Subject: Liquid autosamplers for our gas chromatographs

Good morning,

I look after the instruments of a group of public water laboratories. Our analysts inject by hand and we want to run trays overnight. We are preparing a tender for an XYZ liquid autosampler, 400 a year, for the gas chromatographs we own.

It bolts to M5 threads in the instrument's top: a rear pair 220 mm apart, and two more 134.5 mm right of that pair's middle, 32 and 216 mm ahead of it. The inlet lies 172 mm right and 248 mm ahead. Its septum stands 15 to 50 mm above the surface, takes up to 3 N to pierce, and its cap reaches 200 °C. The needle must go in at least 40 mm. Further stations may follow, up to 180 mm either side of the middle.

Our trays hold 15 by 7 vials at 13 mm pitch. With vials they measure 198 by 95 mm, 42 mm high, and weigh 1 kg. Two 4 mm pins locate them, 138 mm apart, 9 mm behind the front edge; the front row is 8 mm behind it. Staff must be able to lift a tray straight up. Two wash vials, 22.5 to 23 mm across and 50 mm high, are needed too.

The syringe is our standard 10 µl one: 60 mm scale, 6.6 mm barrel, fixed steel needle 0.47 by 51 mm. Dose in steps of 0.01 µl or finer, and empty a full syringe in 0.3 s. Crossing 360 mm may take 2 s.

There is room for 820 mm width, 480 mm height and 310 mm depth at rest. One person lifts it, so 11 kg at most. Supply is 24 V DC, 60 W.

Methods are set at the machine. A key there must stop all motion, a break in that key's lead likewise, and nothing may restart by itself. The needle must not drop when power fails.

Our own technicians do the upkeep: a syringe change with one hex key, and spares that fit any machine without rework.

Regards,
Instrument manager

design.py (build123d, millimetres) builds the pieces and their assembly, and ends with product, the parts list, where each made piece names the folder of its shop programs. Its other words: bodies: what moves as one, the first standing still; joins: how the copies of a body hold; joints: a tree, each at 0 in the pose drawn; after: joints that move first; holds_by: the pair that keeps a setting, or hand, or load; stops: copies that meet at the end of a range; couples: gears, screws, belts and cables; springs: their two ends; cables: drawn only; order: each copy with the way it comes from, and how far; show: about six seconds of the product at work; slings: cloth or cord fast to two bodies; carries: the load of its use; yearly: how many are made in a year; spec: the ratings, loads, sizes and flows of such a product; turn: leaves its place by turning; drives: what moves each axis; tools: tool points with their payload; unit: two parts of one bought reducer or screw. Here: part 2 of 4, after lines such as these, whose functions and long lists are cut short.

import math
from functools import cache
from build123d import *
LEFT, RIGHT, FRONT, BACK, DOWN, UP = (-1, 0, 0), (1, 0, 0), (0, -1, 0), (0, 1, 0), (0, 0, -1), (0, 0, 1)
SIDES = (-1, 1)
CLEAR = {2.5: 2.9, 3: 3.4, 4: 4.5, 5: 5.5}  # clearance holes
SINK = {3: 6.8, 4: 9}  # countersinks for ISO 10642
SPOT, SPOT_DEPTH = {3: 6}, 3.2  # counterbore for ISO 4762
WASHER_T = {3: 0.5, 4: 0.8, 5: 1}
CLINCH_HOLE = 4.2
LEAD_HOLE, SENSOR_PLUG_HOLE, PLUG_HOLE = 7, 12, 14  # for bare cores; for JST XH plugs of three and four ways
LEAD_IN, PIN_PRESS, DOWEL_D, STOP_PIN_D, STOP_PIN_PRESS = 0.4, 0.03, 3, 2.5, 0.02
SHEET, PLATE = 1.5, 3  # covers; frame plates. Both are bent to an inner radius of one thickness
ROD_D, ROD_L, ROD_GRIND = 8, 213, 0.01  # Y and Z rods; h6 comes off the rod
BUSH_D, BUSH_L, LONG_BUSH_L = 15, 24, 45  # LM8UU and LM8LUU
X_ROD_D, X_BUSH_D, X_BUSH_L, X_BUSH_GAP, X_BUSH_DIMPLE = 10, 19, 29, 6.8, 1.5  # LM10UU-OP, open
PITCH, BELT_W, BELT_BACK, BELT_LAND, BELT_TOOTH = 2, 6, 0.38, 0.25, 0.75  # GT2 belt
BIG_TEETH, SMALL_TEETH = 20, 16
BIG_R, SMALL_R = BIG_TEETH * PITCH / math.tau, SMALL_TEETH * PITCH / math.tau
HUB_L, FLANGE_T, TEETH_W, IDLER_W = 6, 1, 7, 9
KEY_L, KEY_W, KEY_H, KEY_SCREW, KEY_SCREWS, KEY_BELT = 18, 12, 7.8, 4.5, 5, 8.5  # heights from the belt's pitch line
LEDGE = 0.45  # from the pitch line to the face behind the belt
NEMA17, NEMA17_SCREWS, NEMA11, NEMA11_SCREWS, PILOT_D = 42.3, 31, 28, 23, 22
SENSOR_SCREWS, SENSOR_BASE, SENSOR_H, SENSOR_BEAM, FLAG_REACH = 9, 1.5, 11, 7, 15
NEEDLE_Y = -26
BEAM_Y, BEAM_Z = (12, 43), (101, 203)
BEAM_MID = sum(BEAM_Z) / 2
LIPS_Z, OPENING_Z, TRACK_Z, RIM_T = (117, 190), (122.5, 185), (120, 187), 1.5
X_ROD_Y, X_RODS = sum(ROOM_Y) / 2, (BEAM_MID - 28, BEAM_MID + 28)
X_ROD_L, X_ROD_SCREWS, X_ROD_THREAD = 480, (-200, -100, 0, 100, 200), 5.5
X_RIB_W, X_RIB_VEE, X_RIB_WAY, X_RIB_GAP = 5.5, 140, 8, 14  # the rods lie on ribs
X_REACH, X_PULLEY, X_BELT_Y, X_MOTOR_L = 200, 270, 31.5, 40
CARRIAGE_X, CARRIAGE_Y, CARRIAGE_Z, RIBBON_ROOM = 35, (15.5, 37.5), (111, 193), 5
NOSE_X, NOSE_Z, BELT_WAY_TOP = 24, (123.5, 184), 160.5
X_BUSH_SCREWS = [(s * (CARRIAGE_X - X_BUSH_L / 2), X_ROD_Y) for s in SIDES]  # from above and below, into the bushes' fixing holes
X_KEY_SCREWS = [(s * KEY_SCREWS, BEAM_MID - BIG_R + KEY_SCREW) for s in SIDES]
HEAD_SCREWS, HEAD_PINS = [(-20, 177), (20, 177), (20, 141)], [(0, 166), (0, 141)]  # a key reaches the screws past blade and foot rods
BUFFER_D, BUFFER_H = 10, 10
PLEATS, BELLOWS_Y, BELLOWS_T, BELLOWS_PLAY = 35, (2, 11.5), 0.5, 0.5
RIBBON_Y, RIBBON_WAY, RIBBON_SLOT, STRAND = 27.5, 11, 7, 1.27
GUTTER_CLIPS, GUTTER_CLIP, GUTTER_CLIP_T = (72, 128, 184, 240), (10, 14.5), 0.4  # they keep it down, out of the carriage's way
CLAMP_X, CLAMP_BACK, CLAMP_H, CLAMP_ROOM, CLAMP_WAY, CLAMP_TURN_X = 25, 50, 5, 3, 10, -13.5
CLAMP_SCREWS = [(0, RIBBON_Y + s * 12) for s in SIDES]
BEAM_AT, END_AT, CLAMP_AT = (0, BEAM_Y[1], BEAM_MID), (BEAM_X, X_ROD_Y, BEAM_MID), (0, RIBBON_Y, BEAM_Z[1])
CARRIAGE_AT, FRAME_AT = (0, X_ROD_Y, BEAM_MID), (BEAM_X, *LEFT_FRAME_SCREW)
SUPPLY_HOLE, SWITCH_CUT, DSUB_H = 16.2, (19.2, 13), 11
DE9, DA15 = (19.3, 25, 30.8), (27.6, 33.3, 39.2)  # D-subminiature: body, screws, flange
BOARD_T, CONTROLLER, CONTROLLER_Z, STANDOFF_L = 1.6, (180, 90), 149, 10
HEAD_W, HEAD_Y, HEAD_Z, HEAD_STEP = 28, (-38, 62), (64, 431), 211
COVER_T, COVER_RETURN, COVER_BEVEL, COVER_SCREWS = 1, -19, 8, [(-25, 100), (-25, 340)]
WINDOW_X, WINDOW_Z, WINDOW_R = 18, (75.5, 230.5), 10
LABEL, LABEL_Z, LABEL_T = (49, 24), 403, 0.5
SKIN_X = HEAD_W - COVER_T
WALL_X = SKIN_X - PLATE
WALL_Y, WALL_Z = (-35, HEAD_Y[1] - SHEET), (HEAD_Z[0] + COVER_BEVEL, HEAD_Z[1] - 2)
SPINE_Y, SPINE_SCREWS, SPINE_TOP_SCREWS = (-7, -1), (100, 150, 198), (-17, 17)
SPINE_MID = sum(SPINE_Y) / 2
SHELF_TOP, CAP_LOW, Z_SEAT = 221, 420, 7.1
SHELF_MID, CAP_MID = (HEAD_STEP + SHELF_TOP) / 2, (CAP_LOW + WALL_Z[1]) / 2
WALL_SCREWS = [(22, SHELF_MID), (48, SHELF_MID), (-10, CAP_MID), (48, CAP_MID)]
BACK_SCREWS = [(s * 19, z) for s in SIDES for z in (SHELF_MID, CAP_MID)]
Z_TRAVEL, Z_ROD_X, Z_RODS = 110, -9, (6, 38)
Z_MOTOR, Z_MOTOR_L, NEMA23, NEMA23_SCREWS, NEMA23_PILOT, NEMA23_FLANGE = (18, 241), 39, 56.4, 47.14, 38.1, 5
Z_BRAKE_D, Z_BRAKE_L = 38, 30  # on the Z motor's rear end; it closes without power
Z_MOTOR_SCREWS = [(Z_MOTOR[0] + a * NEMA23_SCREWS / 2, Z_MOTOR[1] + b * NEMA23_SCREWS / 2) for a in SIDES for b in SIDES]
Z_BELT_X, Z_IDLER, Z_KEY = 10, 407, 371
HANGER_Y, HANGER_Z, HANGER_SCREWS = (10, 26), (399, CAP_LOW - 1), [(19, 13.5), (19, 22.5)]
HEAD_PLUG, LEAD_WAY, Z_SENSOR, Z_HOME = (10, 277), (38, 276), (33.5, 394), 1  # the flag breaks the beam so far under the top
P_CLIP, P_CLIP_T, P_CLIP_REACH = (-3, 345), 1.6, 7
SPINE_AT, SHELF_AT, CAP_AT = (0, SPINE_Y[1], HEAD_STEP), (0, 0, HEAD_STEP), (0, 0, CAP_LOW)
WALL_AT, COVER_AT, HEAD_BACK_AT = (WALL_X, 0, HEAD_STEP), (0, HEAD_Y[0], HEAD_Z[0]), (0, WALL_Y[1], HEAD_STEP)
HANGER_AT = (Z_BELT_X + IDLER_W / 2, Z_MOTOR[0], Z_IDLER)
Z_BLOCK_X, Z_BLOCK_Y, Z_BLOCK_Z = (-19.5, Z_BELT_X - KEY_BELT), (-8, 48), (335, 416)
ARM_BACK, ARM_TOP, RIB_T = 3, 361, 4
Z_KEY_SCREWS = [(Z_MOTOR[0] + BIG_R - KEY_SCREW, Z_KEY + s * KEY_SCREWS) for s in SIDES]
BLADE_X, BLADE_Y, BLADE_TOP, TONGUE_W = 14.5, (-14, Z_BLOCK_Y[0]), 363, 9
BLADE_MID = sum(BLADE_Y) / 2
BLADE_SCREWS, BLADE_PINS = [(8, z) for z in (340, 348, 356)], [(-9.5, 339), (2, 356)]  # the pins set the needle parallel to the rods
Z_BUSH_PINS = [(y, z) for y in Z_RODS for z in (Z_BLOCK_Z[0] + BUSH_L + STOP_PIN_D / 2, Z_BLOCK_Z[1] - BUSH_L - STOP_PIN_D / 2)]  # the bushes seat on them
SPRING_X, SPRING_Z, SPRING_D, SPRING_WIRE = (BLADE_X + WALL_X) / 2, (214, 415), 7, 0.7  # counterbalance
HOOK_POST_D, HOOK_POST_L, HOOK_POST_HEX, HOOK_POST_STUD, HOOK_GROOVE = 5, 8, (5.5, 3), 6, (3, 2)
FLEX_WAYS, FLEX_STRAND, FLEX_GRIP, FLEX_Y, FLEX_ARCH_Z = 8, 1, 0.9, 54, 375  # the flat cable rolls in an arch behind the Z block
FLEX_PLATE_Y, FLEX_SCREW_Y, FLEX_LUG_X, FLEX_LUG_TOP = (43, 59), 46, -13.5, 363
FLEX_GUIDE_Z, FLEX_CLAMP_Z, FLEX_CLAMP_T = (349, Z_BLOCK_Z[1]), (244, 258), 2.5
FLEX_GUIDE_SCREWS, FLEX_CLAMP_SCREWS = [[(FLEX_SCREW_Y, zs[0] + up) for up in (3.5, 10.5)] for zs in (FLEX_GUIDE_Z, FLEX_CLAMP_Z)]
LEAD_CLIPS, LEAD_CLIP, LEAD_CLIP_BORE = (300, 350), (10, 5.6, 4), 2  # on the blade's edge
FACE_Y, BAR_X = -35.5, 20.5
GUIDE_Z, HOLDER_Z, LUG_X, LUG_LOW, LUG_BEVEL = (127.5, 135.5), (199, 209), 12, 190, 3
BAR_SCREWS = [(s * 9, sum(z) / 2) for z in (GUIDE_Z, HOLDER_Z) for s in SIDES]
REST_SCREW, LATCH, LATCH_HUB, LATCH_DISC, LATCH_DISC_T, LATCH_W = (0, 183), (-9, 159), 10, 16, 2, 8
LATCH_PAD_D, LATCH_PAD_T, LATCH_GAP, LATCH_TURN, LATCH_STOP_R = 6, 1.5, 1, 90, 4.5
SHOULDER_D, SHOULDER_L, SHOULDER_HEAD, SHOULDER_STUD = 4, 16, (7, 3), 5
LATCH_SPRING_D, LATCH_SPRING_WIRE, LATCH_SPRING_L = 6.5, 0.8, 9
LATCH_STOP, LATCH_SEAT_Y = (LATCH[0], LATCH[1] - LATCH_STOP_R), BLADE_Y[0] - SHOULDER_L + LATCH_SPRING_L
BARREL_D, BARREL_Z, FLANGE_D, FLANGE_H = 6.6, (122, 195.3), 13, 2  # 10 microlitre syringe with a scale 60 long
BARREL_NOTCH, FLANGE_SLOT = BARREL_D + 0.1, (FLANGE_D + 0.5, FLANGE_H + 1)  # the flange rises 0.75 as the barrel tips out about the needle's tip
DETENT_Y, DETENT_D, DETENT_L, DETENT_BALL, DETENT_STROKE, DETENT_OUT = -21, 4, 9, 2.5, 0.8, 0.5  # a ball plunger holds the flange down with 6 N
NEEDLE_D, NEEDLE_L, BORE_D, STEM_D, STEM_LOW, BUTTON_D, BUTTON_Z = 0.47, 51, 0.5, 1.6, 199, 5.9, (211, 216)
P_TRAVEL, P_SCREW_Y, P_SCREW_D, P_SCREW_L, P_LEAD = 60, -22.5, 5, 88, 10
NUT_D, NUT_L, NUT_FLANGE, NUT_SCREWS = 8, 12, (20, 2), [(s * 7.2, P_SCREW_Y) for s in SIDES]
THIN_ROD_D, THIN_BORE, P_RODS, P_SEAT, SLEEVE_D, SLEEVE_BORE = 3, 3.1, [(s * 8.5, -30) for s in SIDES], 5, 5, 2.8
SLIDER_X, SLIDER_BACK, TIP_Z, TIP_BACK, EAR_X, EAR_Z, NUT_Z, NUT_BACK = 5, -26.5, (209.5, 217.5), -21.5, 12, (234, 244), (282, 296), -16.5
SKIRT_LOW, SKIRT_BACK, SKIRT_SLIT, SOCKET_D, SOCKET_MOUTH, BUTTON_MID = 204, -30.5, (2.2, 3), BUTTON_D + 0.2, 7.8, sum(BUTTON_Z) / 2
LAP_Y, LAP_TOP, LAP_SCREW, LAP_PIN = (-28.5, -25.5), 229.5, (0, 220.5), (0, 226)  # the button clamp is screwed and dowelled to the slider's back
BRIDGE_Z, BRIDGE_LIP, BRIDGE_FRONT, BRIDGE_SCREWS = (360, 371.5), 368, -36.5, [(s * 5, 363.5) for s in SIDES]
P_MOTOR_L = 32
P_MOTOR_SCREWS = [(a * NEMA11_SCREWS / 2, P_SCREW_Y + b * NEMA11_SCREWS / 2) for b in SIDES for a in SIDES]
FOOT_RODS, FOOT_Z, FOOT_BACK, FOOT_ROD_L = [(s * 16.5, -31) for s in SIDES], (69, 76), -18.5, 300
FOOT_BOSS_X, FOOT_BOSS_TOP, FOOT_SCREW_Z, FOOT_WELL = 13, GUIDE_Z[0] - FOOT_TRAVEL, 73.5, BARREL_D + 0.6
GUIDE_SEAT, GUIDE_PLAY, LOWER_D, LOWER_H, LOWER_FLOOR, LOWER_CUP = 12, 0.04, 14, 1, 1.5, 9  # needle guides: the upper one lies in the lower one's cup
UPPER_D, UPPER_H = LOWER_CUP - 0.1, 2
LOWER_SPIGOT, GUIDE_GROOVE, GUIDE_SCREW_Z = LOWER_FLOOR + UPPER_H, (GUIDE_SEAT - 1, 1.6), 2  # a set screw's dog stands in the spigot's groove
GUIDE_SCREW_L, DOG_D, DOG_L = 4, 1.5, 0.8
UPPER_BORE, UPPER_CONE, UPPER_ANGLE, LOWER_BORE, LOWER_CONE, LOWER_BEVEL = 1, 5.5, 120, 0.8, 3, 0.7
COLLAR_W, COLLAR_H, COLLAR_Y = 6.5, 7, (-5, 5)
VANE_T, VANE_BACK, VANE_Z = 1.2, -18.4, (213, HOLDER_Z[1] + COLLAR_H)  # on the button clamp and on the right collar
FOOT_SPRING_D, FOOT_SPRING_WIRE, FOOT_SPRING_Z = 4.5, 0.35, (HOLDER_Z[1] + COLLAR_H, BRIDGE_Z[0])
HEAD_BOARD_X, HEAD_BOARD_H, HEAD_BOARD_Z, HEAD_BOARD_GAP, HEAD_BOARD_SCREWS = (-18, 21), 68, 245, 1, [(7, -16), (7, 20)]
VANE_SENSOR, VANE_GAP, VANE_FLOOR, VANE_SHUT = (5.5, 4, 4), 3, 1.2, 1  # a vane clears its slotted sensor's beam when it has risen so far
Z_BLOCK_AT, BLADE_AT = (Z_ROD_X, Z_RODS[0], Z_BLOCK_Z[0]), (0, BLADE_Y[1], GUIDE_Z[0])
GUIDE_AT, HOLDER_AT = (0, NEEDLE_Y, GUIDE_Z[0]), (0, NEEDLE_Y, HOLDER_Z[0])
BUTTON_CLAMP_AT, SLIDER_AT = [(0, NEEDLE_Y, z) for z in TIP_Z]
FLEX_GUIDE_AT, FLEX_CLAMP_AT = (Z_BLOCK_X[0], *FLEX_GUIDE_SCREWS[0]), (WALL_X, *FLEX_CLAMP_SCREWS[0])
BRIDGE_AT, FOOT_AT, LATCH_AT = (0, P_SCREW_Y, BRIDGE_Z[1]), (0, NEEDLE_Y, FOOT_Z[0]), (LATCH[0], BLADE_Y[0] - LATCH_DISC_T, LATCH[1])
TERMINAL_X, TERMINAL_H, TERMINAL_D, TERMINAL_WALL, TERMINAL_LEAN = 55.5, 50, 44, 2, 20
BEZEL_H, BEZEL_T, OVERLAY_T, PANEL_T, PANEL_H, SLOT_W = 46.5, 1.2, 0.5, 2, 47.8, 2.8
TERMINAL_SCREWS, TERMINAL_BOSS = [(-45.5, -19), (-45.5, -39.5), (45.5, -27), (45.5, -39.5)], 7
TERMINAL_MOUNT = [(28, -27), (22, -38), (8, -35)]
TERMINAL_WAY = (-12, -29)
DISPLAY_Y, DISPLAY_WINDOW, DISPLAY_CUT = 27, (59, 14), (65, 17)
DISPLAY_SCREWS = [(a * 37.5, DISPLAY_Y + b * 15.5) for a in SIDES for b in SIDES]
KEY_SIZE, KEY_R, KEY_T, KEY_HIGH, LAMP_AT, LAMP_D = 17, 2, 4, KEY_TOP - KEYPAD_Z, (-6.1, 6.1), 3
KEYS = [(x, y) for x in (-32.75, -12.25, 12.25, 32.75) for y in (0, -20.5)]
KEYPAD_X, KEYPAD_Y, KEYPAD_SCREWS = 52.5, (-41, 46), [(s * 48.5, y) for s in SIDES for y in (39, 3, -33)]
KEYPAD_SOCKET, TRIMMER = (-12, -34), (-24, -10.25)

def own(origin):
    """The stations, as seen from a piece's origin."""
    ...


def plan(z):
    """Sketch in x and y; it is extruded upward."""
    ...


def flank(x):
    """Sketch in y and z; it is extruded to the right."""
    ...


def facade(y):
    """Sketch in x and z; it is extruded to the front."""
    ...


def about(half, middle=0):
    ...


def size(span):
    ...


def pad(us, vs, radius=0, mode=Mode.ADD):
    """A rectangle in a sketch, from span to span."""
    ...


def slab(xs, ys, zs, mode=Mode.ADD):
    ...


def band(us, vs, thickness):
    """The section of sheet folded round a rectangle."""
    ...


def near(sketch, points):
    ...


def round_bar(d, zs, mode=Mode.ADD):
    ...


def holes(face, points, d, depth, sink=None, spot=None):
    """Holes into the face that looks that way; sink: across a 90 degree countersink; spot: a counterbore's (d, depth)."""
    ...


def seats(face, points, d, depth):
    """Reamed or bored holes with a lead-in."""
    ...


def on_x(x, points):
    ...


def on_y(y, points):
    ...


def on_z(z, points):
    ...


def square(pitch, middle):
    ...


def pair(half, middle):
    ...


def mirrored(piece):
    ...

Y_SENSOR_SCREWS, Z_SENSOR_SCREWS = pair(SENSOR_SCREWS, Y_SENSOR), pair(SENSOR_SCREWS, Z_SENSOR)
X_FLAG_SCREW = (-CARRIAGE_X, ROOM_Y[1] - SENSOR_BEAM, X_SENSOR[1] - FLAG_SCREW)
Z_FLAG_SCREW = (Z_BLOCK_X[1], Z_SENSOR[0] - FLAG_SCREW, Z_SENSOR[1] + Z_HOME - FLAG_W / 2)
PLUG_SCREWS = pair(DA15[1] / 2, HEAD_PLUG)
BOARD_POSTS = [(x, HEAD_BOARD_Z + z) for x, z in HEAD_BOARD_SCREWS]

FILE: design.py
def make_x_carriage():
    """Its nose reaches out between the bellows and carries the head."""
    o, floor = own(CARRIAGE_AT), X_BELT_Y - KEY_BELT
    with BuildPart(o) as carriage:
        with BuildSketch(o * flank(0)):
            pad(CARRIAGE_Y, CARRIAGE_Z)
            pad(about(RIBBON_ROOM, CARRIAGE_Y[1]), about(3, CARRIAGE_Z[0]), mode=Mode.SUBTRACT)
            pad((floor, CARRIAGE_Y[1]), (BEAM_MID - BIG_R - LEDGE, BELT_WAY_TOP), mode=Mode.SUBTRACT)
            for z in X_RODS:
                pad((X_ROD_Y, CARRIAGE_Y[1]), about(X_RIB_WAY / 2, z), mode=Mode.SUBTRACT)
                with Locations((X_ROD_Y, z)):
                    Circle(X_BUSH_D / 2, mode=Mode.SUBTRACT)
        extrude(amount=CARRIAGE_X, both=True)
        slab(about(NOSE_X), (SPINE_Y[1], CARRIAGE_Y[0]), NOSE_Z)
        for face, z, rod_z in zip((DOWN, UP), CARRIAGE_Z, X_RODS):
            holes(face, on_z(z, X_BUSH_SCREWS), 3, abs(z - rod_z))
        for s in SIDES:
            seats((s, 0, 0), [(s * CARRIAGE_X, X_ROD_Y, z) for z in X_RODS], X_BUSH_D, LEAD_IN)
        holes(FRONT, on_y(SPINE_Y[1], X_KEY_SCREWS), CLEAR[3], floor - SPINE_Y[1], spot=(SPOT[3], 16))
        holes(FRONT, on_y(SPINE_Y[1], HEAD_SCREWS), 3, 11)
        seats(FRONT, on_y(SPINE_Y[1], HEAD_PINS), DOWEL_D - PIN_PRESS, 7)
        holes(LEFT, [X_FLAG_SCREW], 2.5, 7)
    return carriage.part


def make_ribbon_clamp():
    """Under it the head's ribbon turns to the rear, and down into the housing."""
    o = own(CLAMP_AT)
    with BuildPart(o) as clamp:
        slab(about(CLAMP_X), (BEAM_Y[0], CLAMP_BACK), (BEAM_Z[1], BEAM_Z[1] + CLAMP_H))
        with BuildSketch(o * plan(BEAM_Z[1])) as way:
            (low, high), (left, right), back = about(CLAMP_WAY, RIBBON_Y), about(CLAMP_WAY, CLAMP_TURN_X), CLAMP_BACK - 1.2
            corners = [(right, high), (right, back), (left, back), (left, low)]
            Polygon((CLAMP_X, low), (CLAMP_X, high), *corners, align=None)
            fillet(near(way, corners), 2.2)
        extrude(amount=CLAMP_ROOM, mode=Mode.SUBTRACT)
        holes(UP, on_z(BEAM_Z[1] + CLAMP_H, CLAMP_SCREWS), CLEAR[2.5], CLAMP_H)
    return clamp.part


# ---------------------------------------------------------------- head

def make_head_spine():
    """The back of the head's lower part, pinned and screwed to the X carriage."""
    with BuildPart(own(SPINE_AT)) as spine:
        slab(about(WALL_X), SPINE_Y, (WALL_Z[0], HEAD_STEP))
        holes(FRONT, on_y(SPINE_Y[0], HEAD_SCREWS), CLEAR[3], size(SPINE_Y), sink=SINK[3])
        seats(BACK, on_y(SPINE_Y[1], HEAD_PINS), DOWEL_D, size(SPINE_Y))
        holes(UP, [(x, SPINE_MID, HEAD_STEP) for x in SPINE_TOP_SCREWS], 3, 8)
        for s in SIDES:
            holes((s, 0, 0), [(s * WALL_X, SPINE_MID, z) for z in SPINE_SCREWS], 2.5, 8)
    return spine.part


def edge_threads(z):
    """Threads for the head's walls and back, in the shelf or in the cap."""
    for s in SIDES:
        holes((s, 0, 0), on_x(s * WALL_X, [p for p in WALL_SCREWS if p[1] == z]), 3, 7)
    holes(BACK, on_y(WALL_Y[1], [p for p in BACK_SCREWS if p[1] == z]), 3, 7)


def make_head_shelf():
    with BuildPart(own(SHELF_AT)) as shelf:
        slab(about(WALL_X), (SPINE_Y[0], WALL_Y[1]), (HEAD_STEP, SHELF_TOP))
        seats(UP, [(Z_ROD_X, y, SHELF_TOP) for y in Z_RODS], ROD_D, Z_SEAT)
        holes(UP, [(x, SPINE_MID, SHELF_TOP) for x in SPINE_TOP_SCREWS], CLEAR[3], SHELF_TOP - HEAD_STEP)
        holes(UP, [(WALL_X + 6, y, SHELF_TOP) for y, _ in Z_MOTOR_SCREWS[::2]], 14, SHELF_TOP - HEAD_STEP)  # room for the motor screws' tips
        edge_threads(SHELF_MID)
    return shelf.part


def make_head_cap():
    o, height = own(CAP_AT), HEAD_Z[1] - CAP_LOW
    with BuildPart(o) as cap:
        with BuildSketch(o * plan(WALL_Z[1])):
            pad(about(HEAD_W), HEAD_Y, 2 * COVER_T)
        extrude(amount=HEAD_Z[1] - WALL_Z[1])
        slab(about(WALL_X), WALL_Y, (CAP_LOW, WALL_Z[1]))
        seats(DOWN, [(Z_ROD_X, y, CAP_LOW) for y in Z_RODS], ROD_D, Z_SEAT)
        holes(UP, on_z(HEAD_Z[1], HANGER_SCREWS), CLEAR[3], height, spot=(SPOT[3], 3))
        edge_threads(CAP_MID)
    return cap.part


def make_idler_hanger():
    """Two screws in the cap draw it up along the wall and tension the Z belt."""
    with BuildPart(own(HANGER_AT)) as hanger:
        slab((HANGER_AT[0], WALL_X), HANGER_Y, HANGER_Z)
        holes(LEFT, [HANGER_AT], 5, WALL_X - HANGER_AT[0])
        holes(UP, on_z(HANGER_Z[1], HANGER_SCREWS), 3, 8)
    return hanger.part


@cache
def head_wall():
    o = own(WALL_AT)
    with BuildPart(o) as wall:
        with BuildSketch(o * flank(WALL_X)):
            pad(WALL_Y, (HEAD_STEP, WALL_Z[1]))
            pad((WALL_Y[0], SPINE_Y[1]), WALL_Z)
        extrude(amount=PLATE)
        holes(RIGHT, on_x(SKIN_X, WALL_SCREWS), CLEAR[3], PLATE, sink=SINK[3])
        holes(RIGHT, [(SKIN_X, SPINE_MID, z) for z in SPINE_SCREWS], CLEAR[2.5], PLATE)
        holes(RIGHT, on_x(SKIN_X, COVER_SCREWS), 3, PLATE)
    return wall.part


def make_right_head_wall():
    o = own(WALL_AT)
    with BuildPart(o) as wall:
        add(head_wall().moved(Pos(WALL_AT)))
        with BuildSketch(o * flank(WALL_X)):
            with Locations(Z_MOTOR):
                Circle(NEMA23_PILOT / 2 + 0.15)
            with Locations(HEAD_PLUG):
                RectangleRounded(DA15[0] + 0.2, DSUB_H + 0.2, 2)
            with Locations(LEAD_WAY):
                Circle(LEAD_HOLE / 2)
        extrude(amount=PLATE, mode=Mode.SUBTRACT)
        holes(RIGHT, on_x(SKIN_X, Z_MOTOR_SCREWS), 4, PLATE)
        holes(RIGHT, on_x(SKIN_X, PLUG_SCREWS), 3, PLATE)
        holes(RIGHT, on_x(SKIN_X, [(BLADE_MID, SPRING_Z[1]), P_CLIP]), CLEAR[3], PLATE)
        holes(RIGHT, on_x(SKIN_X, Z_SENSOR_SCREWS + FLEX_CLAMP_SCREWS), 2.5, PLATE)
    return wall.part


def make_left_head_wall():
    return mirrored(head_wall())


def make_head_back():
    with BuildPart(own(HEAD_BACK_AT)) as back:
        slab(about(SKIN_X), (WALL_Y[1], HEAD_Y[1]), (HEAD_STEP, WALL_Z[1]))
        holes(BACK, on_y(HEAD_Y[1], BACK_SCREWS), CLEAR[3], SHEET)
    return back.part


def make_head_cover():
    o, flat = own(COVER_AT), HEAD_W - 2 * COVER_T
    with BuildPart(o) as cover:
        with BuildSketch(o * plan(WALL_Z[0])):
            band(about(HEAD_W), HEAD_Y, COVER_T)
            pad(about(HEAD_W), (HEAD_Y[0], COVER_RETURN), mode=Mode.INTERSECT)
        extrude(amount=size(WALL_Z))
        with BuildSketch(o * facade(HEAD_Y[0])):
            Polygon((-flat, WALL_Z[0]), (COVER_BEVEL - HEAD_W, HEAD_Z[0]), (HEAD_W - COVER_BEVEL, HEAD_Z[0]), (flat, WALL_Z[0]), align=None)
        extrude(amount=-COVER_T)
        with BuildSketch(o * facade(HEAD_Y[0])):
            pad(about(WINDOW_X), WINDOW_Z, WINDOW_R)
        extrude(amount=-COVER_T, mode=Mode.SUBTRACT)
        for s in SIDES:
            holes((s, 0, 0), on_x(s * HEAD_W, COVER_SCREWS), CLEAR[3], COVER_T)
    return cover.part


def make_flex_clamp():
    """It grips the flex's standing end on the right wall."""
    with BuildPart(own(FLEX_CLAMP_AT)) as clamp:
        slab((WALL_X - FLEX_CLAMP_T, WALL_X), FLEX_PLATE_Y, FLEX_CLAMP_Z)
        slab((WALL_X - FLEX_GRIP, WALL_X), about(FLEX_PLATE_Y[1] - FLEX_Y, FLEX_Y), FLEX_CLAMP_Z, Mode.SUBTRACT)
        holes(RIGHT, on_x(WALL_X, FLEX_CLAMP_SCREWS), CLEAR[2.5], FLEX_CLAMP_T)
    return clamp.part


def make_label():
    """The oval film on the cover, left blank."""
    with BuildPart() as label:
        with BuildSketch():
            Ellipse(LABEL[0] / 2, LABEL[1] / 2)
        extrude(amount=LABEL_T)
    return label.part


# ---------------------------------------------------------------- syringe carriage

def make_z_block():
    o, ledge, height = own(Z_BLOCK_AT), Z_MOTOR[0] + BIG_R + LEDGE, size(Z_BLOCK_Z)
    with BuildPart(o) as block:
        with BuildSketch(o * flank(Z_BLOCK_X[0] + FLEX_GRIP)) as lug:  # the flex's moving end lies on it
            pad(Z_BLOCK_Y, Z_BLOCK_Z)
            pad((Z_BLOCK_Y[1], FLEX_PLATE_Y[1]), (Z_BLOCK_Z[0], FLEX_LUG_TOP))
            fillet(near(lug, [(Z_BLOCK_Y[1], FLEX_LUG_TOP)]), 8.2)
        extrude(amount=FLEX_LUG_X - Z_BLOCK_X[0] - FLEX_GRIP)
        slab(Z_BLOCK_X, Z_BLOCK_Y, Z_BLOCK_Z)
        slab((Z_BLOCK_X[1], BLADE_X), (Z_BLOCK_Y[0], ARM_BACK), (Z_BLOCK_Z[0], ARM_TOP))
        slab((Z_BLOCK_X[1], BLADE_X), (ledge, ledge + RIB_T), about(KEY_L / 2, Z_KEY))  # backs the belt
        for face, z in zip((DOWN, UP), Z_BLOCK_Z):
            seats(face, [(Z_ROD_X, y, z) for y in Z_RODS], BUSH_D, height)
        holes(LEFT, on_x(Z_BLOCK_X[0], Z_KEY_SCREWS), CLEAR[3], size(Z_BLOCK_X), spot=(SPOT[3], 13))
        holes(LEFT, on_x(Z_BLOCK_X[0], FLEX_GUIDE_SCREWS), 2.5, 5.5)
        seats(LEFT, on_x(Z_BLOCK_X[0], Z_BUSH_PINS), STOP_PIN_D - STOP_PIN_PRESS, Z_ROD_X - Z_BLOCK_X[0])
        holes(FRONT, on_y(Z_BLOCK_Y[0], BLADE_SCREWS), CLEAR[3], ARM_BACK - Z_BLOCK_Y[0])
        seats(FRONT, on_y(Z_BLOCK_Y[0], BLADE_PINS), DOWEL_D - PIN_PRESS, 5.5)
        holes(RIGHT, [Z_FLAG_SCREW], 2.5, 5.8)
    return block.part


def make_flex_guide():
    """It grips the flex on the Z block's lug, and keeps the arch's moving leg off the left wall."""
    o = own(FLEX_GUIDE_AT)
    with BuildPart(o) as guide:
        with BuildSketch(o * flank(Z_BLOCK_X[0])):
            pad(FLEX_PLATE_Y, FLEX_GUIDE_Z, 2)
        extrude(amount=-SHEET)
        holes(RIGHT, on_x(Z_BLOCK_X[0], FLEX_GUIDE_SCREWS), CLEAR[2.5], SHEET)
    return guide.part


def make_blade():
    """The black plate behind the syringe; it hangs from the Z block."""
    o, front, back = own(BLADE_AT), *BLADE_Y
    with BuildPart(o) as blade:
        with BuildSketch(o * facade(back)) as outline:
            pad(about(BLADE_X), (GUIDE_Z[0], BLADE_TOP))
            pad(about(TONGUE_W), (GUIDE_Z[0], BRIDGE_LIP))
            fillet(near(outline, pair(TONGUE_W, (0, BLADE_TOP))), 2.2)
        extrude(amount=size(BLADE_Y))
        holes(BACK, on_y(back, BAR_SCREWS + BRIDGE_SCREWS), CLEAR[3], size(BLADE_Y), sink=SINK[3])
        seats(BACK, on_y(back, BLADE_PINS), DOWEL_D, size(BLADE_Y))
        seats(BACK, on_y(back, [LATCH_STOP]), STOP_PIN_D - STOP_PIN_PRESS, size(BLADE_Y))
        holes(FRONT, on_y(front, [LATCH, *BLADE_SCREWS]), 3, size(BLADE_Y))
        holes(FRONT, on_y(front, [REST_SCREW]), 4, size(BLADE_Y))
        holes(FRONT, on_y(front, BOARD_POSTS), 2.5, size(BLADE_Y))
        holes(RIGHT, [(BLADE_X, BLADE_MID, SPRING_Z[0])], 3, 9)
    return blade.part


def notch(width, y):
    """A slot in a plan sketch, from the front to a round end about y."""
    with Locations((0, y - 10)):
        SlotCenterToCenter(20, width, rotation=90)


def make_barrel_guide():
    o = own(GUIDE_AT)
    with BuildPart(o) as guide:
        slab(about(BAR_X), (FACE_Y, BLADE_Y[0]), GUIDE_Z)
        with BuildSketch(o * plan(GUIDE_Z[0])):
            notch(BARREL_NOTCH, NEEDLE_Y)
        extrude(amount=size(GUIDE_Z), mode=Mode.SUBTRACT)
        seats(DOWN, on_z(GUIDE_Z[0], FOOT_RODS), THIN_BORE, size(GUIDE_Z))
        holes(BACK, on_y(BLADE_Y[0], BAR_SCREWS[:2]), 3, 11)
    return guide.part


def make_flange_holder():
    o = own(HOLDER_AT)
    with BuildPart(o) as holder:
        with BuildSketch(o * facade(BLADE_Y[0])) as outline:
            pad(about(BAR_X), HOLDER_Z)
            pad(about(LUG_X), (LUG_LOW, HOLDER_Z[1]))
            chamfer(near(outline, pair(LUG_X, (0, LUG_LOW))), LUG_BEVEL)
        extrude(amount=BLADE_Y[0] - FACE_Y)
        for width, zs in ((BARREL_NOTCH, (LUG_LOW, BARREL_Z[1])), (FLANGE_SLOT[0], (BARREL_Z[1], BARREL_Z[1] + FLANGE_SLOT[1])), (3.4, (LUG_LOW, HOLDER_Z[1]))):
            with BuildSketch(o * plan(zs[0])):  # barrel, flange, plunger
                notch(width, NEEDLE_Y)
            extrude(amount=size(zs), mode=Mode.SUBTRACT)
        with BuildSketch(o * plan(SKIRT_LOW)):  # its floor stops the slider at zero volume
            pad(about(SLIDER_X + 0.5), (HEAD_Y[0] - 2, SKIRT_BACK + 1), 2)
        extrude(amount=size(HOLDER_Z), mode=Mode.SUBTRACT)
        holes(UP, [(0, DETENT_Y, HOLDER_Z[1])], DETENT_D, HOLDER_Z[1] - BARREL_Z[1] - FLANGE_SLOT[1])
        seats(DOWN, on_z(HOLDER_Z[0], FOOT_RODS), THIN_BORE, size(HOLDER_Z))
        seats(UP, on_z(HOLDER_Z[1], P_RODS), THIN_ROD_D, P_SEAT)
        holes(BACK, on_y(BLADE_Y[0], BAR_SCREWS[2:]), 3, 11)
    return holder.part


def make_latch():
    """Its finger presses the barrel through a foam pad; a spring under its screw's head holds it by friction, shut or open."""
    o, finger, tab = own(LATCH_AT), NEEDLE_Y - BARREL_D / 2 - LATCH_GAP, FACE_Y + 2.5
    with BuildPart(o) as latch:
        with BuildSketch(o * facade(LATCH_AT[1])):
            with Locations(LATCH):
                Circle(LATCH_HUB / 2)
        extrude(amount=LATCH_AT[1] - FACE_Y)
        for xs, y in (((LATCH[0] - LATCH_W / 2, 3), finger), ((-WINDOW_X, 3), tab)):
            with BuildSketch(o * facade(y)):
                with Locations((sum(xs) / 2, LATCH[1])):
                    SlotOverall(size(xs), LATCH_W)
            extrude(amount=y - FACE_Y)
        with BuildSketch(o * facade(LATCH_AT[1])):  # the stop pin's way
            with BuildLine(mode=Mode.PRIVATE):
                way = CenterArc(LATCH, LATCH_STOP_R, -90 - LATCH_TURN, LATCH_TURN)
            SlotArc(way, STOP_PIN_D + 0.1)
        extrude(amount=LATCH_DISC_T + 0.3, dir=FRONT, mode=Mode.SUBTRACT)
        holes(FRONT, on_y(FACE_Y, [LATCH]), SHOULDER_D + 0.1, LATCH_AT[1] - FACE_Y, spot=(SHOULDER_HEAD[0] + 0.2, LATCH_SEAT_Y - FACE_Y))
    return latch.part


def make_latch_washer():
    """The latch's friction face; the stop pin keeps it from turning."""
    with BuildPart() as disc:
        round_bar(LATCH_DISC, (0, LATCH_DISC_T))
        round_bar(SHOULDER_D + 0.3, (0, LATCH_DISC_T), Mode.SUBTRACT)
        holes(DOWN, [(0, -LATCH_STOP_R, 0)], STOP_PIN_D + 0.3, LATCH_DISC_T)
    return disc.part


def make_plunger_slider():
    """It runs on the plunger rods; the button clamp lies against its lower end and in the rebate behind."""
    o = own(SLIDER_AT)
    with BuildPart(o) as slider:
        with BuildSketch(o * facade(SLIDER_BACK)) as outline:
            pad(about(SLIDER_X), (TIP_Z[1], NUT_Z[1]))
            pad(about(EAR_X), EAR_Z)
            pad(about(EAR_X), NUT_Z)
            fillet(near(outline, [p for z in (*EAR_Z, NUT_Z[0]) for p in pair(SLIDER_X, (0, z))]), 3.2)
        extrude(amount=SLIDER_BACK - FACE_Y)
        slab(about(SLIDER_X), (LAP_Y[0], SLIDER_BACK), (TIP_Z[1], LAP_TOP + 0.5), Mode.SUBTRACT)
        slab(about(EAR_X), (SLIDER_BACK, NUT_BACK), NUT_Z)
        holes(UP, on_z(NUT_Z[1], P_RODS), THIN_BORE, NUT_Z[1] - LAP_TOP)
        seats(UP, [(0, P_SCREW_Y, NUT_Z[1])], NUT_D, size(NUT_Z))
        holes(UP, on_z(NUT_Z[1], NUT_SCREWS), 2.5, 8)
        holes(BACK, on_y(LAP_Y[0], [LAP_SCREW]), 2.5, LAP_Y[0] - FACE_Y)
        seats(BACK, on_y(LAP_Y[0], [LAP_PIN]), STOP_PIN_D, 4.5)
    return slider.part


def make_button_clamp():
    """Thread and socket lie in one piece of metal, so the set screw's force passes through no plastic.

    Its skirt meets the flange holder before the plunger meets the needle; its socket is deeper than the button, which finds its own zero there.
    """
    o = own(BUTTON_CLAMP_AT)
    with BuildPart(o) as clamp:
        with BuildSketch(o * facade(SKIRT_BACK)) as skirt:
            pad(about(SLIDER_X), (SKIRT_LOW, TIP_Z[0]))
            fillet(near(skirt, pair(SLIDER_X, (0, SKIRT_LOW))), 2)
            with Locations((0, SKIRT_LOW)):
                SlotOverall(2 * SKIRT_SLIT[1], SKIRT_SLIT[0], rotation=90, mode=Mode.SUBTRACT)
        extrude(amount=SKIRT_BACK - FACE_Y)
        slab(about(SLIDER_X), (FACE_Y, TIP_BACK), TIP_Z)
        slab(about(SLIDER_X), LAP_Y, (TIP_Z[1], LAP_TOP))
        slab(about(VANE_T / 2), (TIP_BACK, VANE_BACK), VANE_Z)
        holes(DOWN, [BUTTON_CLAMP_AT], SOCKET_D, BUTTON_Z[1] + 0.5 - TIP_Z[0], sink=SOCKET_MOUTH)
        holes(FRONT, [(0, FACE_Y, BUTTON_MID)], 4, NEEDLE_Y - FACE_Y)
        holes(FRONT, on_y(LAP_Y[0], [LAP_SCREW]), CLEAR[2.5], size(LAP_Y))
        seats(FRONT, on_y(LAP_Y[0], [LAP_PIN]), STOP_PIN_D - STOP_PIN_PRESS, size(LAP_Y))
    return clamp.part

def make_bridge():
    """It carries the plunger motor, the upper ends of the rods and the foot's springs."""
    o, height = own(BRIDGE_AT), size(BRIDGE_Z)
    with BuildPart(o) as bridge:
        with BuildSketch(o * plan(BRIDGE_Z[0])) as outline:
            pad(about(BLADE_X), (BRIDGE_FRONT, BLADE_Y[0]))
            pad(about(BAR_X), (BRIDGE_FRONT, NEEDLE_Y))
            fillet(near(outline, pair(BLADE_X, (0, NEEDLE_Y))), 3.2)
        extrude(amount=height)
        slab(about(BLADE_X), (BLADE_Y[0], BLADE_Y[1] - 0.2), (BRIDGE_LIP, BRIDGE_Z[1]))
        holes(UP, [BRIDGE_AT], P_SCREW_D + 4, height, spot=(PILOT_D + 0.1, 2.2))
        holes(UP, on_z(BRIDGE_Z[1], P_MOTOR_SCREWS), CLEAR[2.5], height)
        seats(DOWN, on_z(BRIDGE_Z[0], FOOT_RODS), THIN_BORE + 0.1, height)
        seats(DOWN, on_z(BRIDGE_Z[0], P_RODS), THIN_ROD_D, P_SEAT)
        holes(BACK, on_y(BLADE_Y[0], BRIDGE_SCREWS), 3, 6.5)
    return bridge.part


def make_foot():
    """It meets the vial's cap first, steadies the needle and strips the vial off it."""
    o = own(FOOT_AT)
    with BuildPart(o) as foot:
        with BuildSketch(o * facade(FOOT_BACK)) as outline:
            pad(about(BAR_X), (FOOT_Z[0], FOOT_BOSS_TOP))
            pad(about(FOOT_BOSS_X), (FOOT_Z[1], FOOT_BOSS_TOP), mode=Mode.SUBTRACT)
            fillet(near(outline, pair(FOOT_BOSS_X, (0, FOOT_Z[1]))), 2.2)
        extrude(amount=FOOT_BACK - FACE_Y)
        holes(DOWN, [FOOT_AT], FOOT_WELL, size(FOOT_Z))  # the barrel's nose dips into it
        seats(DOWN, [FOOT_AT], GUIDE_SEAT, LOWER_SPIGOT + 0.1)
        holes(FRONT, [(0, FACE_Y, FOOT_Z[0] + GUIDE_SCREW_Z)], 2.5, NEEDLE_Y - GUIDE_SEAT / 2 - FACE_Y + 0.3)
        seats(UP, on_z(FOOT_BOSS_TOP, FOOT_RODS), THIN_ROD_D, FOOT_BOSS_TOP - FOOT_Z[0])
        holes(BACK, [(x, FOOT_BACK, FOOT_SCREW_Z) for x, _ in FOOT_RODS], 2.5, FOOT_BACK - FOOT_RODS[0][1])
    return foot.part


def make_upper_needle_guide():
    """It bears the inlet's heat and the solvents, and is changed by taking the lower guide out."""
    with BuildPart() as guide:
        round_bar(UPPER_D, (0, UPPER_H))
        chamfer(guide.edges().group_by(Axis.Z)[-1], LEAD_IN)
        holes(UP, [(0, 0, UPPER_H)], UPPER_BORE, UPPER_H)
        with Locations((0, 0, UPPER_H)):
            funnel = (UPPER_CONE - UPPER_BORE) / 2 / math.tan(math.radians(UPPER_ANGLE / 2))
            Cone(UPPER_BORE / 2, UPPER_CONE / 2, funnel, align=(Align.CENTER, Align.CENTER, Align.MAX), mode=Mode.SUBTRACT)
    return guide.part


def make_lower_needle_guide():
    """Its flange takes the cap's push; the set screw in its groove keeps it in the foot."""
    with BuildPart() as guide:
        round_bar(LOWER_D, (-LOWER_H, 0))
        chamfer(guide.edges().group_by(Axis.Z)[0], LOWER_BEVEL)
        round_bar(GUIDE_SEAT - GUIDE_PLAY, (0, LOWER_SPIGOT))
        chamfer(guide.edges().group_by(Axis.Z)[-1], LEAD_IN)
        with BuildSketch(Plane.XZ):
            pad((GUIDE_GROOVE[0] / 2, GUIDE_SEAT), about(GUIDE_GROOVE[1] / 2, GUIDE_SCREW_Z))
        revolve(axis=Axis.Z, mode=Mode.SUBTRACT)
        holes(UP, [(0, 0, LOWER_SPIGOT)], LOWER_CUP, UPPER_H)
        holes(UP, [(0, 0, LOWER_FLOOR)], LOWER_BORE, LOWER_FLOOR + LOWER_H, sink=LOWER_CONE)
    return guide.part


@cache
def make_foot_collar():
    """The foot's stop and spring seat."""
    with BuildPart() as collar:
        slab(about(COLLAR_W / 2), COLLAR_Y, (0, COLLAR_H))
        seats(DOWN, [(0, 0, 0)], THIN_ROD_D, COLLAR_H)
        holes(FRONT, [(0, COLLAR_Y[0], COLLAR_H / 2)], 2.5, -COLLAR_Y[0])
    return collar.part


def make_vane_collar():
    """The right rod's collar. Its vane shuts the foot sensor only while the foot hangs free."""
    with BuildPart() as collar:
        add(make_foot_collar())
        with BuildSketch(plan(VANE_Z[0] - HOLDER_Z[1])) as vane:
            pad(about(COLLAR_W / 2), (COLLAR_Y[1] - 1, COLLAR_Y[1]))
            pad(about(VANE_T / 2), (COLLAR_Y[1], VANE_BACK - FOOT_RODS[1][1]))
            fillet(near(vane, pair(VANE_T / 2, (0, COLLAR_Y[1]))), 2.2)
        extrude(amount=size(VANE_Z))
    return collar.part


def tube(outside, inside, zs):
    with BuildPart() as part:
        round_bar(outside, zs)
        round_bar(inside, zs, Mode.SUBTRACT)
    return part.part


def make_foot_spring():
    return tube(FOOT_SPRING_D, FOOT_SPRING_D - 2 * FOOT_SPRING_WIRE, (0, size(FOOT_SPRING_Z)))


def make_latch_spring():
    return tube(LATCH_SPRING_D, LATCH_SPRING_D - 2 * LATCH_SPRING_WIRE, (0, LATCH_SPRING_L))


def make_counterbalance_spring():
    return tube(SPRING_D, SPRING_D - 2 * SPRING_WIRE, (0, size(SPRING_Z) - SPRING_D))  # its hooks on post and anchor aren't drawn


def make_head_board():
    with BuildPart() as board:
        with BuildSketch():
            pad(HEAD_BOARD_X, about(HEAD_BOARD_H / 2), 2)
        extrude(amount=BOARD_T)
        holes(DOWN, on_z(0, HEAD_BOARD_SCREWS), 2.7, BOARD_T)
    return board.part


# ---------------------------------------------------------------- terminal

def terminal_section():
    """In y and z of the terminal. Panel and overlay slide in behind its lips."""
    inside = TERMINAL_H - TERMINAL_WALL
    with BuildSketch() as section:
        pad(about(TERMINAL_H), (-TERMINAL_D, 0))
        pad(about(BEZEL_H), (TERMINAL_WALL - TERMINAL_D, 0), mode=Mode.SUBTRACT)
        pad(about(inside), (-BEZEL_T - SLOT_W, -BEZEL_T), mode=Mode.SUBTRACT)
        pad(about(inside), (TERMINAL_WALL - TERMINAL_D, -BEZEL_T - SLOT_W - TERMINAL_WALL), mode=Mode.SUBTRACT)
        with Locations(*TERMINAL_SCREWS):
            Rectangle(TERMINAL_BOSS, TERMINAL_BOSS)
    return section.sketch


def make_terminal_body():
    with BuildPart() as body:
        with BuildSketch(flank(0)):
            add(terminal_section())
        extrude(amount=TERMINAL_X, both=True)
        with BuildSketch(facade(TERMINAL_WALL - TERMINAL_H)):
            with Locations(TERMINAL_WAY):
                SlotOverall(2 * RIBBON_WAY, RIBBON_SLOT)
        extrude(amount=TERMINAL_WALL, mode=Mode.SUBTRACT)
        holes(DOWN, on_z(-TERMINAL_D, [TRIMMER]), 6, TERMINAL_WALL)  # to set the display's contrast
        for s in SIDES:
            holes((s, 0, 0), on_x(s * TERMINAL_X, TERMINAL_SCREWS), 3, 10)
    return body.part


@cache
def make_right_terminal_side():
    with BuildPart() as side:
        with BuildSketch(flank(0)):
            pad(about(TERMINAL_H), (-TERMINAL_D, 0), 1)
        extrude(amount=PLATE)
        holes(RIGHT, on_x(PLATE, TERMINAL_SCREWS), CLEAR[3], PLATE, sink=SINK[3])
    return side.part


def make_left_terminal_side():
    with BuildPart() as side:
        mirror(make_right_terminal_side(), about=Plane.YZ)
        holes(RIGHT, on_x(0, TERMINAL_MOUNT), CLEAR[3], PLATE)
    return side.part


def key_openings():
    with Locations(*KEYS):
        RectangleRounded(KEY_SIZE + 0.6, KEY_SIZE + 0.6, KEY_R + 0.3, mode=Mode.SUBTRACT)


def make_terminal_panel():
    with BuildPart() as panel:
        with BuildSketch():
            pad(about(TERMINAL_X - 0.2), about(PANEL_H), 1)
            pad(about(DISPLAY_CUT[0] / 2), about(DISPLAY_CUT[1] / 2, DISPLAY_Y), 1, Mode.SUBTRACT)
            key_openings()
        extrude(amount=-PANEL_T)
        holes(UP, on_z(0, KEYPAD_SCREWS), CLINCH_HOLE, PANEL_T)
    return panel.part


def make_overlay():
    with BuildPart() as overlay:
        with BuildSketch():
            pad(about(TERMINAL_X - 0.2), about(PANEL_H), 1)
            pad(about(DISPLAY_WINDOW[0] / 2), about(DISPLAY_WINDOW[1] / 2, DISPLAY_Y), 0.5, Mode.SUBTRACT)
            key_openings()
        extrude(amount=OVERLAY_T)
    return overlay.part


def make_keypad_board():
    with BuildPart() as board:
        with BuildSketch():
            pad(about(KEYPAD_X), KEYPAD_Y, 2)
        extrude(amount=BOARD_T)
        holes(DOWN, on_z(0, KEYPAD_SCREWS), 3.2, BOARD_T)
        holes(DOWN, on_z(0, DISPLAY_SCREWS), 2.7, BOARD_T)
    return board.part


# ---------------------------------------------------------------- bought parts

HEADS = {"ISO4762": {2.5: (4.5, 2.5), 3: (5.5, 3), 4: (7, 4)},
         "ISO7380": {2.5: (4.7, 1.4), 3: (5.7, 1.65), 4: (7.6, 2.2), 5: (9.5, 2.75)},
         "ISO10642": {3: (6.72, 1.86), 4: (8.96, 2.48)}}


@cache
def screw(standard, d, length):
    """Cap, button, countersunk or set screw; its shank points to -z."""
    r, tip = d / 2, 0.12 * d
    shank = [(0, -length), (r - tip, -length), (r, tip - length)]
    across, high = HEADS.get(standard, {}).get(d, (d, 0))
    rim = across / 2
    head = {"ISO4762": [(r, 0), (rim, 0), (rim, 0.9 * high), (rim - 0.1 * high, high), (0, high)],
            "ISO7380": [(r, 0), (rim, 0), (rim, 0.15 * high), (0.85 * rim, 0.55 * high), (0.45 * rim, high), (0, high)],
            "ISO10642": [(r, -high), (rim, 0), (0, 0)],
            "ISO4026": [(r, 0), (0, 0)]}[standard]
    with BuildPart() as part:
        with BuildSketch(Plane.XZ):
            Polygon(*shank, *head, align=None)
        revolve(axis=Axis.Z)
        with BuildSketch(plan(head[-1][1])):
            RegularPolygon({"ISO4762": 0.4, "ISO4026": 0.25}.get(standard, 0.32) * d, 6, major_radius=False)
        extrude(amount=-0.4 * d, mode=Mode.SUBTRACT)
    return part.part


def cap_screw(d, length):
    return screw("ISO4762", d, length)


def button_screw(d, length):
    return screw("ISO7380", d, length)


def sunk_screw(d, length):
    return screw("ISO10642", d, length)


def set_screw(d, length):
    return screw("ISO4026", d, length)


@cache
def washer(d):
    return tube({3: 7, 4: 9, 5: 10}[d], {3: 3.2, 4: 4.3, 5: 5.3}[d], (0, WASHER_T[d]))


@cache
def nut(d, flats, high):
    with BuildPart() as part:
        with BuildSketch():
            RegularPolygon(flats / 2, 6, major_radius=False, rotation=30)
            Circle(d / 2, mode=Mode.SUBTRACT)
        extrude(amount=high)
    return part.part


@cache
def rod(d, length):
    with BuildPart() as part:
        round_bar(d, (0, length))
        chamfer(part.edges().filter_by(GeomType.CIRCLE), d / 10)
    return part.part


@cache
def ball_bush(bore, outside, length):
    with BuildPart() as bush:
        round_bar(outside - 0.02, (0, length))
        for z in (0.12 * length, 0.88 * length):  # retaining ring grooves
            add(tube(outside, outside - 0.8, about(0.55, z)), mode=Mode.SUBTRACT)
        round_bar(bore + 0.03, (0, length), Mode.SUBTRACT)
    return bush.part


def make_open_bush():
    """Its gap, toward x, passes the rod's rib; it has a fixing hole on each side."""
    with BuildPart() as bush:
        add(ball_bush(X_ROD_D, X_BUSH_D, X_BUSH_L))
        slab((0, X_BUSH_D), about(X_BUSH_GAP / 2), (0, X_BUSH_L), Mode.SUBTRACT)
        for s in SIDES:
            holes((0, s, 0), [(0, s * X_BUSH_D / 2, X_BUSH_L / 2)], 3.1, X_BUSH_DIMPLE)
    return bush.part


def make_x_rod():
    """Shaft with radial threads, toward x, and a slot in line with them."""
    with BuildPart() as part:
        add(rod(X_ROD_D - ROD_GRIND, X_ROD_L))
        holes(RIGHT, [(X_ROD_D / 2, 0, X_ROD_L / 2 + x) for x in X_ROD_SCREWS], 3, X_ROD_THREAD)
        slab(about(X_ROD_D), about(CLEAR[3] / 2), (X_ROD_L - DOWEL_D, X_ROD_L), Mode.SUBTRACT)
    return part.part


def make_clinch_nut():
    with BuildPart() as part:
        round_bar(6.3, (0, 1.5))
        round_bar(CLINCH_HOLE, (-0.9, 0))
        round_bar(3, (-0.9, 1.5), Mode.SUBTRACT)
    return part.part


def make_hook_post():
    """Post for an extension spring, with a groove for the hook; its stud points to -z."""
    with BuildPart() as post:
        with BuildSketch():
            RegularPolygon(HOOK_POST_HEX[0] / 2, 6, major_radius=False)
        extrude(amount=HOOK_POST_HEX[1])
        round_bar(3, (-HOOK_POST_STUD, 0))
        round_bar(HOOK_POST_D, (0, HOOK_POST_L))
        with BuildSketch(Plane.XZ):
            pad((HOOK_GROOVE[0] / 2, HOOK_POST_D), about(HOOK_GROOVE[1] / 2, SPRING_X - BLADE_X), 0.5)
        revolve(axis=Axis.Z, mode=Mode.SUBTRACT)
    return post.part


def make_latch_screw():
    """Shoulder screw; its shoulder seats on z = 0."""
    with BuildPart() as part:
        round_bar(3, (-SHOULDER_STUD, 0))
        round_bar(SHOULDER_D - 0.02, (0, SHOULDER_L))
        round_bar(SHOULDER_HEAD[0], (SHOULDER_L, SHOULDER_L + SHOULDER_HEAD[1]))
        with BuildSketch(plan(SHOULDER_L + SHOULDER_HEAD[1])):
            RegularPolygon(1, 6, major_radius=False)
        extrude(amount=-1.5, mode=Mode.SUBTRACT)
    return part.part


def make_guide_screw():
    """Set screw with a dog point; its shank points to -z."""
    with BuildPart() as part:
        add(set_screw(2.5, GUIDE_SCREW_L - DOG_L))
        round_bar(DOG_D, (-GUIDE_SCREW_L, DOG_L - GUIDE_SCREW_L))
    return part.part


def make_flange_detent():
    """A ball plunger's body; its nose lies on z = 0 and points up."""
    with BuildPart() as body:
        round_bar(DETENT_D, (-DETENT_L, 0))
        chamfer(body.edges().filter_by(GeomType.CIRCLE), 0.3)
        round_bar(DETENT_BALL + 0.04, (-0.6 * DETENT_L, 0), Mode.SUBTRACT)
        slab(about(DETENT_D), about(0.3), (-DETENT_L, 0.7 - DETENT_L), Mode.SUBTRACT)
    return body.part


def make_flange_ball():
    with BuildPart() as ball:
        with Locations((0, 0, DETENT_STROKE - DETENT_BALL / 2)):
            Sphere(DETENT_BALL / 2)
    return ball.part


def make_lead_clip():
    """It sticks on z = 0; the lead lies along x."""
    length, width, high = LEAD_CLIP
    with BuildPart() as clip:
        with BuildSketch(flank(0)):
            pad(about(width / 2), (0, high), 0.6)
            with Locations((0, high / 2)):
                Circle(LEAD_CLIP_BORE / 2, mode=Mode.SUBTRACT)
            pad(about(0.6), (high / 2, high), mode=Mode.SUBTRACT)
        extrude(amount=length / 2, both=True)
    return clip.part


def make_gutter_clip():
    """It sticks on z = 0; the ribbon lies along x, under its tongue."""
    (length, width), high = GUTTER_CLIP, STRAND + 2 * GUTTER_CLIP_T
    with BuildPart() as clip:
        with BuildSketch(flank(0)):
            band((-width, width / 2), (0, high), GUTTER_CLIP_T)
            pad(about(width / 2), (0, high), mode=Mode.INTERSECT)
        extrude(amount=length / 2, both=True)
    return clip.part


def make_p_clip():
    """Its origin is under its screw; the lead lies along y."""
    r = (LEAD_CLIP_BORE + P_CLIP_T) / 2
    with BuildPart() as clip:
        with BuildSketch(facade(0)):
            pad((-3.5, P_CLIP_REACH), (0, P_CLIP_T))
            with Locations((P_CLIP_REACH, r)):
                Circle(r)
                Circle(LEAD_CLIP_BORE / 2, mode=Mode.SUBTRACT)
        extrude(amount=3.5, both=True)
        holes(DOWN, [(0, 0, 0)], 3.2, P_CLIP_T)
    return clip.part


def make_buffer():
    with BuildPart() as buffer:
        round_bar(BUFFER_D, (0, BUFFER_H))
        round_bar(4, (-5, 0))
    return buffer.part


def make_grommet(hole, bore, panel, lip):
    with BuildPart() as grommet:
        round_bar(hole, (-panel, 0))
        round_bar(2 * hole - bore, (0, 2))
        round_bar(hole + 2 * lip, (-panel - 2, -panel))
        round_bar(bore, (-panel - 2, 2), Mode.SUBTRACT)
    return grommet.part


@cache
def stepper(side, length, screws, thread, deep):
    """A square NEMA motor without its shaft; the flange's face lies on z = 0."""
    with BuildPart() as motor:
        for zs, corner in (((-7, 0), 0.09), ((8 - length, -7), 0.15), ((-length, 8 - length), 0.09)):  # cap, stator, cap
            with BuildSketch(plan(zs[0])) as section:
                Rectangle(side, side)
                chamfer(section.vertices(), corner * side)
            extrude(amount=size(zs))
        round_bar(PILOT_D, (0, 2))
        round_bar(5.1, (3 - length, 2), Mode.SUBTRACT)
        holes(UP, on_z(0, square(screws, (0, 0))), thread, deep)
    return motor.part


def make_z_motor():
    """Round NEMA 23 motor with its brake, without their shaft."""
    with BuildPart() as motor:
        round_bar(NEMA23, (-Z_MOTOR_L, 0))
        chamfer(motor.edges().group_by(Axis.Z)[0], 1)
        with BuildSketch():
            RectangleRounded(NEMA23, NEMA23, 4.6)
        extrude(amount=-NEMA23_FLANGE)
        round_bar(NEMA23_PILOT, (0, 1.6))
        round_bar(Z_BRAKE_D, (-Z_MOTOR_L - Z_BRAKE_L, -Z_MOTOR_L))
        round_bar(6.45, (3 - Z_MOTOR_L - Z_BRAKE_L, 1.6), Mode.SUBTRACT)
        holes(UP, on_z(0, square(NEMA23_SCREWS, (0, 0))), CLEAR[4], NEMA23_FLANGE)
    return motor.part


@cache
def motor_shaft(d, out, inside):
    with BuildPart() as shaft:
        round_bar(d, (3.2 - inside, out))
        chamfer(shaft.edges().group_by(Axis.Z)[-1], 0.3)
        slab((d / 2 - 0.5, d), about(d), (4, out), Mode.SUBTRACT)  # flat for the set screw
    return shaft.part


def toothed_wheel(teeth):
    """Teeth and flanges of a GT2 pulley, about the middle of the belt."""
    tip = teeth * PITCH / math.tau - BELT_LAND
    with BuildPart() as wheel:
        with BuildSketch():
            Circle(tip)
            with PolarLocations(tip, teeth):
                Rectangle(2 * BELT_TOOTH, 1.2, mode=Mode.SUBTRACT)
        extrude(amount=TEETH_W / 2, both=True)
        for s in SIDES:
            round_bar(flange_d(teeth), (s * TEETH_W / 2, s * (TEETH_W / 2 + FLANGE_T * 0.7)))
    return wheel.part


def flange_d(teeth):
    return {BIG_TEETH: 16, SMALL_TEETH: 13}[teeth]


@cache
def pulley(teeth, bore):
    """Its hub lies toward -z, its set screw along x."""
    with BuildPart() as part:
        add(toothed_wheel(teeth))
        round_bar(flange_d(teeth), (-TEETH_W / 2 - HUB_L, -TEETH_W / 2))
        round_bar(bore, about(HUB_L + TEETH_W), Mode.SUBTRACT)
        holes(RIGHT, [(flange_d(teeth) / 2, 0, -(TEETH_W + HUB_L) / 2)], 3, flange_d(teeth) / 2)
    return part.part


@cache
def idler(teeth, bore):
    with BuildPart() as part:
        add(toothed_wheel(teeth))
        round_bar(bore + 2.1, about(IDLER_W), Mode.SUBTRACT)
    return part.part


@cache
def idler_core(bore):
    """The inner rings of the idler's two bearings and the sleeve between them."""
    return tube(bore + 2, bore, about(IDLER_W / 2))


def belt(teeth, span):
    """An endless GT2 belt round a pulley at the origin and a like one at x = span."""
    r, wrap = teeth * PITCH / math.tau, teeth * PITCH / 2

    def point(s, inward):
        back, s = divmod(s, span + wrap)
        turn = max(s - span, 0) / r
        x, y = min(s, span) + (r - inward) * math.sin(turn), (r - inward) * math.cos(turn)
        return (span - x, -y) if back % 2 else (x, y)

    tooth = [(-0.58, BELT_LAND), (-0.35, BELT_LAND + BELT_TOOTH), (0.35, BELT_LAND + BELT_TOOTH), (0.58, BELT_LAND)]
    inside = [point(k * PITCH + s, h) for k in range(round(2 * (span + wrap) / PITCH)) for s, h in tooth]
    with BuildSketch() as back:
        with Locations((span / 2, 0)):
            SlotCenterToCenter(span, 2 * (r + BELT_BACK))
    with BuildPart() as part:
        extrude(Face(back.face().outer_wire(), [Wire.make_polygon(inside)]).moved(Pos(0, 0, -BELT_W / 2)), amount=BELT_W, dir=UP)
    return part.part


def bellows(length):
    """Flat pleated cover from x = 0 to length, with an end flap at each end."""
    pitch = (length - 2 * BELLOWS_T) / PLEATS
    flank_l = size(BELLOWS_Y) - BELLOWS_T
    depth = math.sqrt(flank_l ** 2 - (pitch / 2) ** 2)
    thick = BELLOWS_T * (1 + depth / flank_l)
    folds = [(BELLOWS_T + k * pitch / 2, BELLOWS_Y[0] + (depth - BELLOWS_T) * (1 - k % 2)) for k in range(2 * PLEATS + 1)]
    with BuildPart() as part:
        with BuildSketch(plan(TRACK_Z[0] + BELLOWS_PLAY - BEAM_MID)):
            Polygon(*folds, *[(x, y + thick) for x, y in folds[::-1]], align=None)
            pad((0, BELLOWS_T), BELLOWS_Y)
            pad((length - BELLOWS_T, length), BELLOWS_Y)
        extrude(amount=size(TRACK_Z) - 2 * BELLOWS_PLAY)
    return part.part


def make_home_sensor():
    """Slotted optical switch; the flag passes along y."""
    with BuildPart() as sensor:
        slab(about(SENSOR_SCREWS + 3), about(3), (0, SENSOR_BASE))
        slab(about(5.5), about(3), (0, SENSOR_H))
        slab(about(2), about(3), (3, SENSOR_H), Mode.SUBTRACT)
        holes(DOWN, on_z(0, pair(SENSOR_SCREWS, (0, 0))), 2.7, SENSOR_BASE)
    return sensor.part


def make_head_sensor():
    """Small slotted optical switch, which stands on its board; the vane passes along y."""
    length, width, high = VANE_SENSOR
    with BuildPart() as sensor:
        slab(about(length / 2), about(width / 2), (0, high))
        slab(about(VANE_GAP / 2), about(width / 2), (VANE_FLOOR, high), Mode.SUBTRACT)
    return sensor.part


def make_lead_screw():
    """The motor's shaft, with a thread of 10 lead in four starts."""
    with BuildPart() as part:
        round_bar(P_SCREW_D, (3.2 - P_MOTOR_L, P_SCREW_L))
        chamfer(part.edges().group_by(Axis.Z)[-1], 0.5)
    return part.part


def make_lead_nut():
    """Its flange stands on z = 0."""
    with BuildPart() as part:
        with BuildSketch():
            SlotOverall(NUT_FLANGE[0], NUT_D)
        extrude(amount=NUT_FLANGE[1])
        round_bar(NUT_D - 0.04, (-NUT_L, 0))
        round_bar(P_SCREW_D + 0.1, (-NUT_L, NUT_FLANGE[1]), Mode.SUBTRACT)
        holes(DOWN, [(x, 0, 0) for x, _ in NUT_SCREWS], 2.7, NUT_FLANGE[1])
    return part.part


def make_syringe_barrel():
    with BuildPart() as barrel:
        round_bar(BARREL_D, (0, size(BARREL_Z)))
        round_bar(FLANGE_D, (size(BARREL_Z), size(BARREL_Z) + FLANGE_H))
        round_bar(BORE_D, (0, size(BARREL_Z) + FLANGE_H), Mode.SUBTRACT)
    return barrel.part


def make_syringe_needle():
    with BuildPart() as needle:
        round_bar(NEEDLE_D, (-NEEDLE_L, 0))
        round_bar(BORE_D, (0, 8))
        round_bar(0.15, (-NEEDLE_L, 8), Mode.SUBTRACT)
    return needle.part


def make_syringe_plunger():
    with BuildPart() as plunger:
        round_bar(BORE_D - 0.04, (8.2, STEM_LOW - BARREL_Z[0]))
        round_bar(STEM_D, (STEM_LOW - BARREL_Z[0], BUTTON_Z[0] - BARREL_Z[0]))
        round_bar(BUTTON_D, [z - BARREL_Z[0] for z in BUTTON_Z])
    return plunger.part
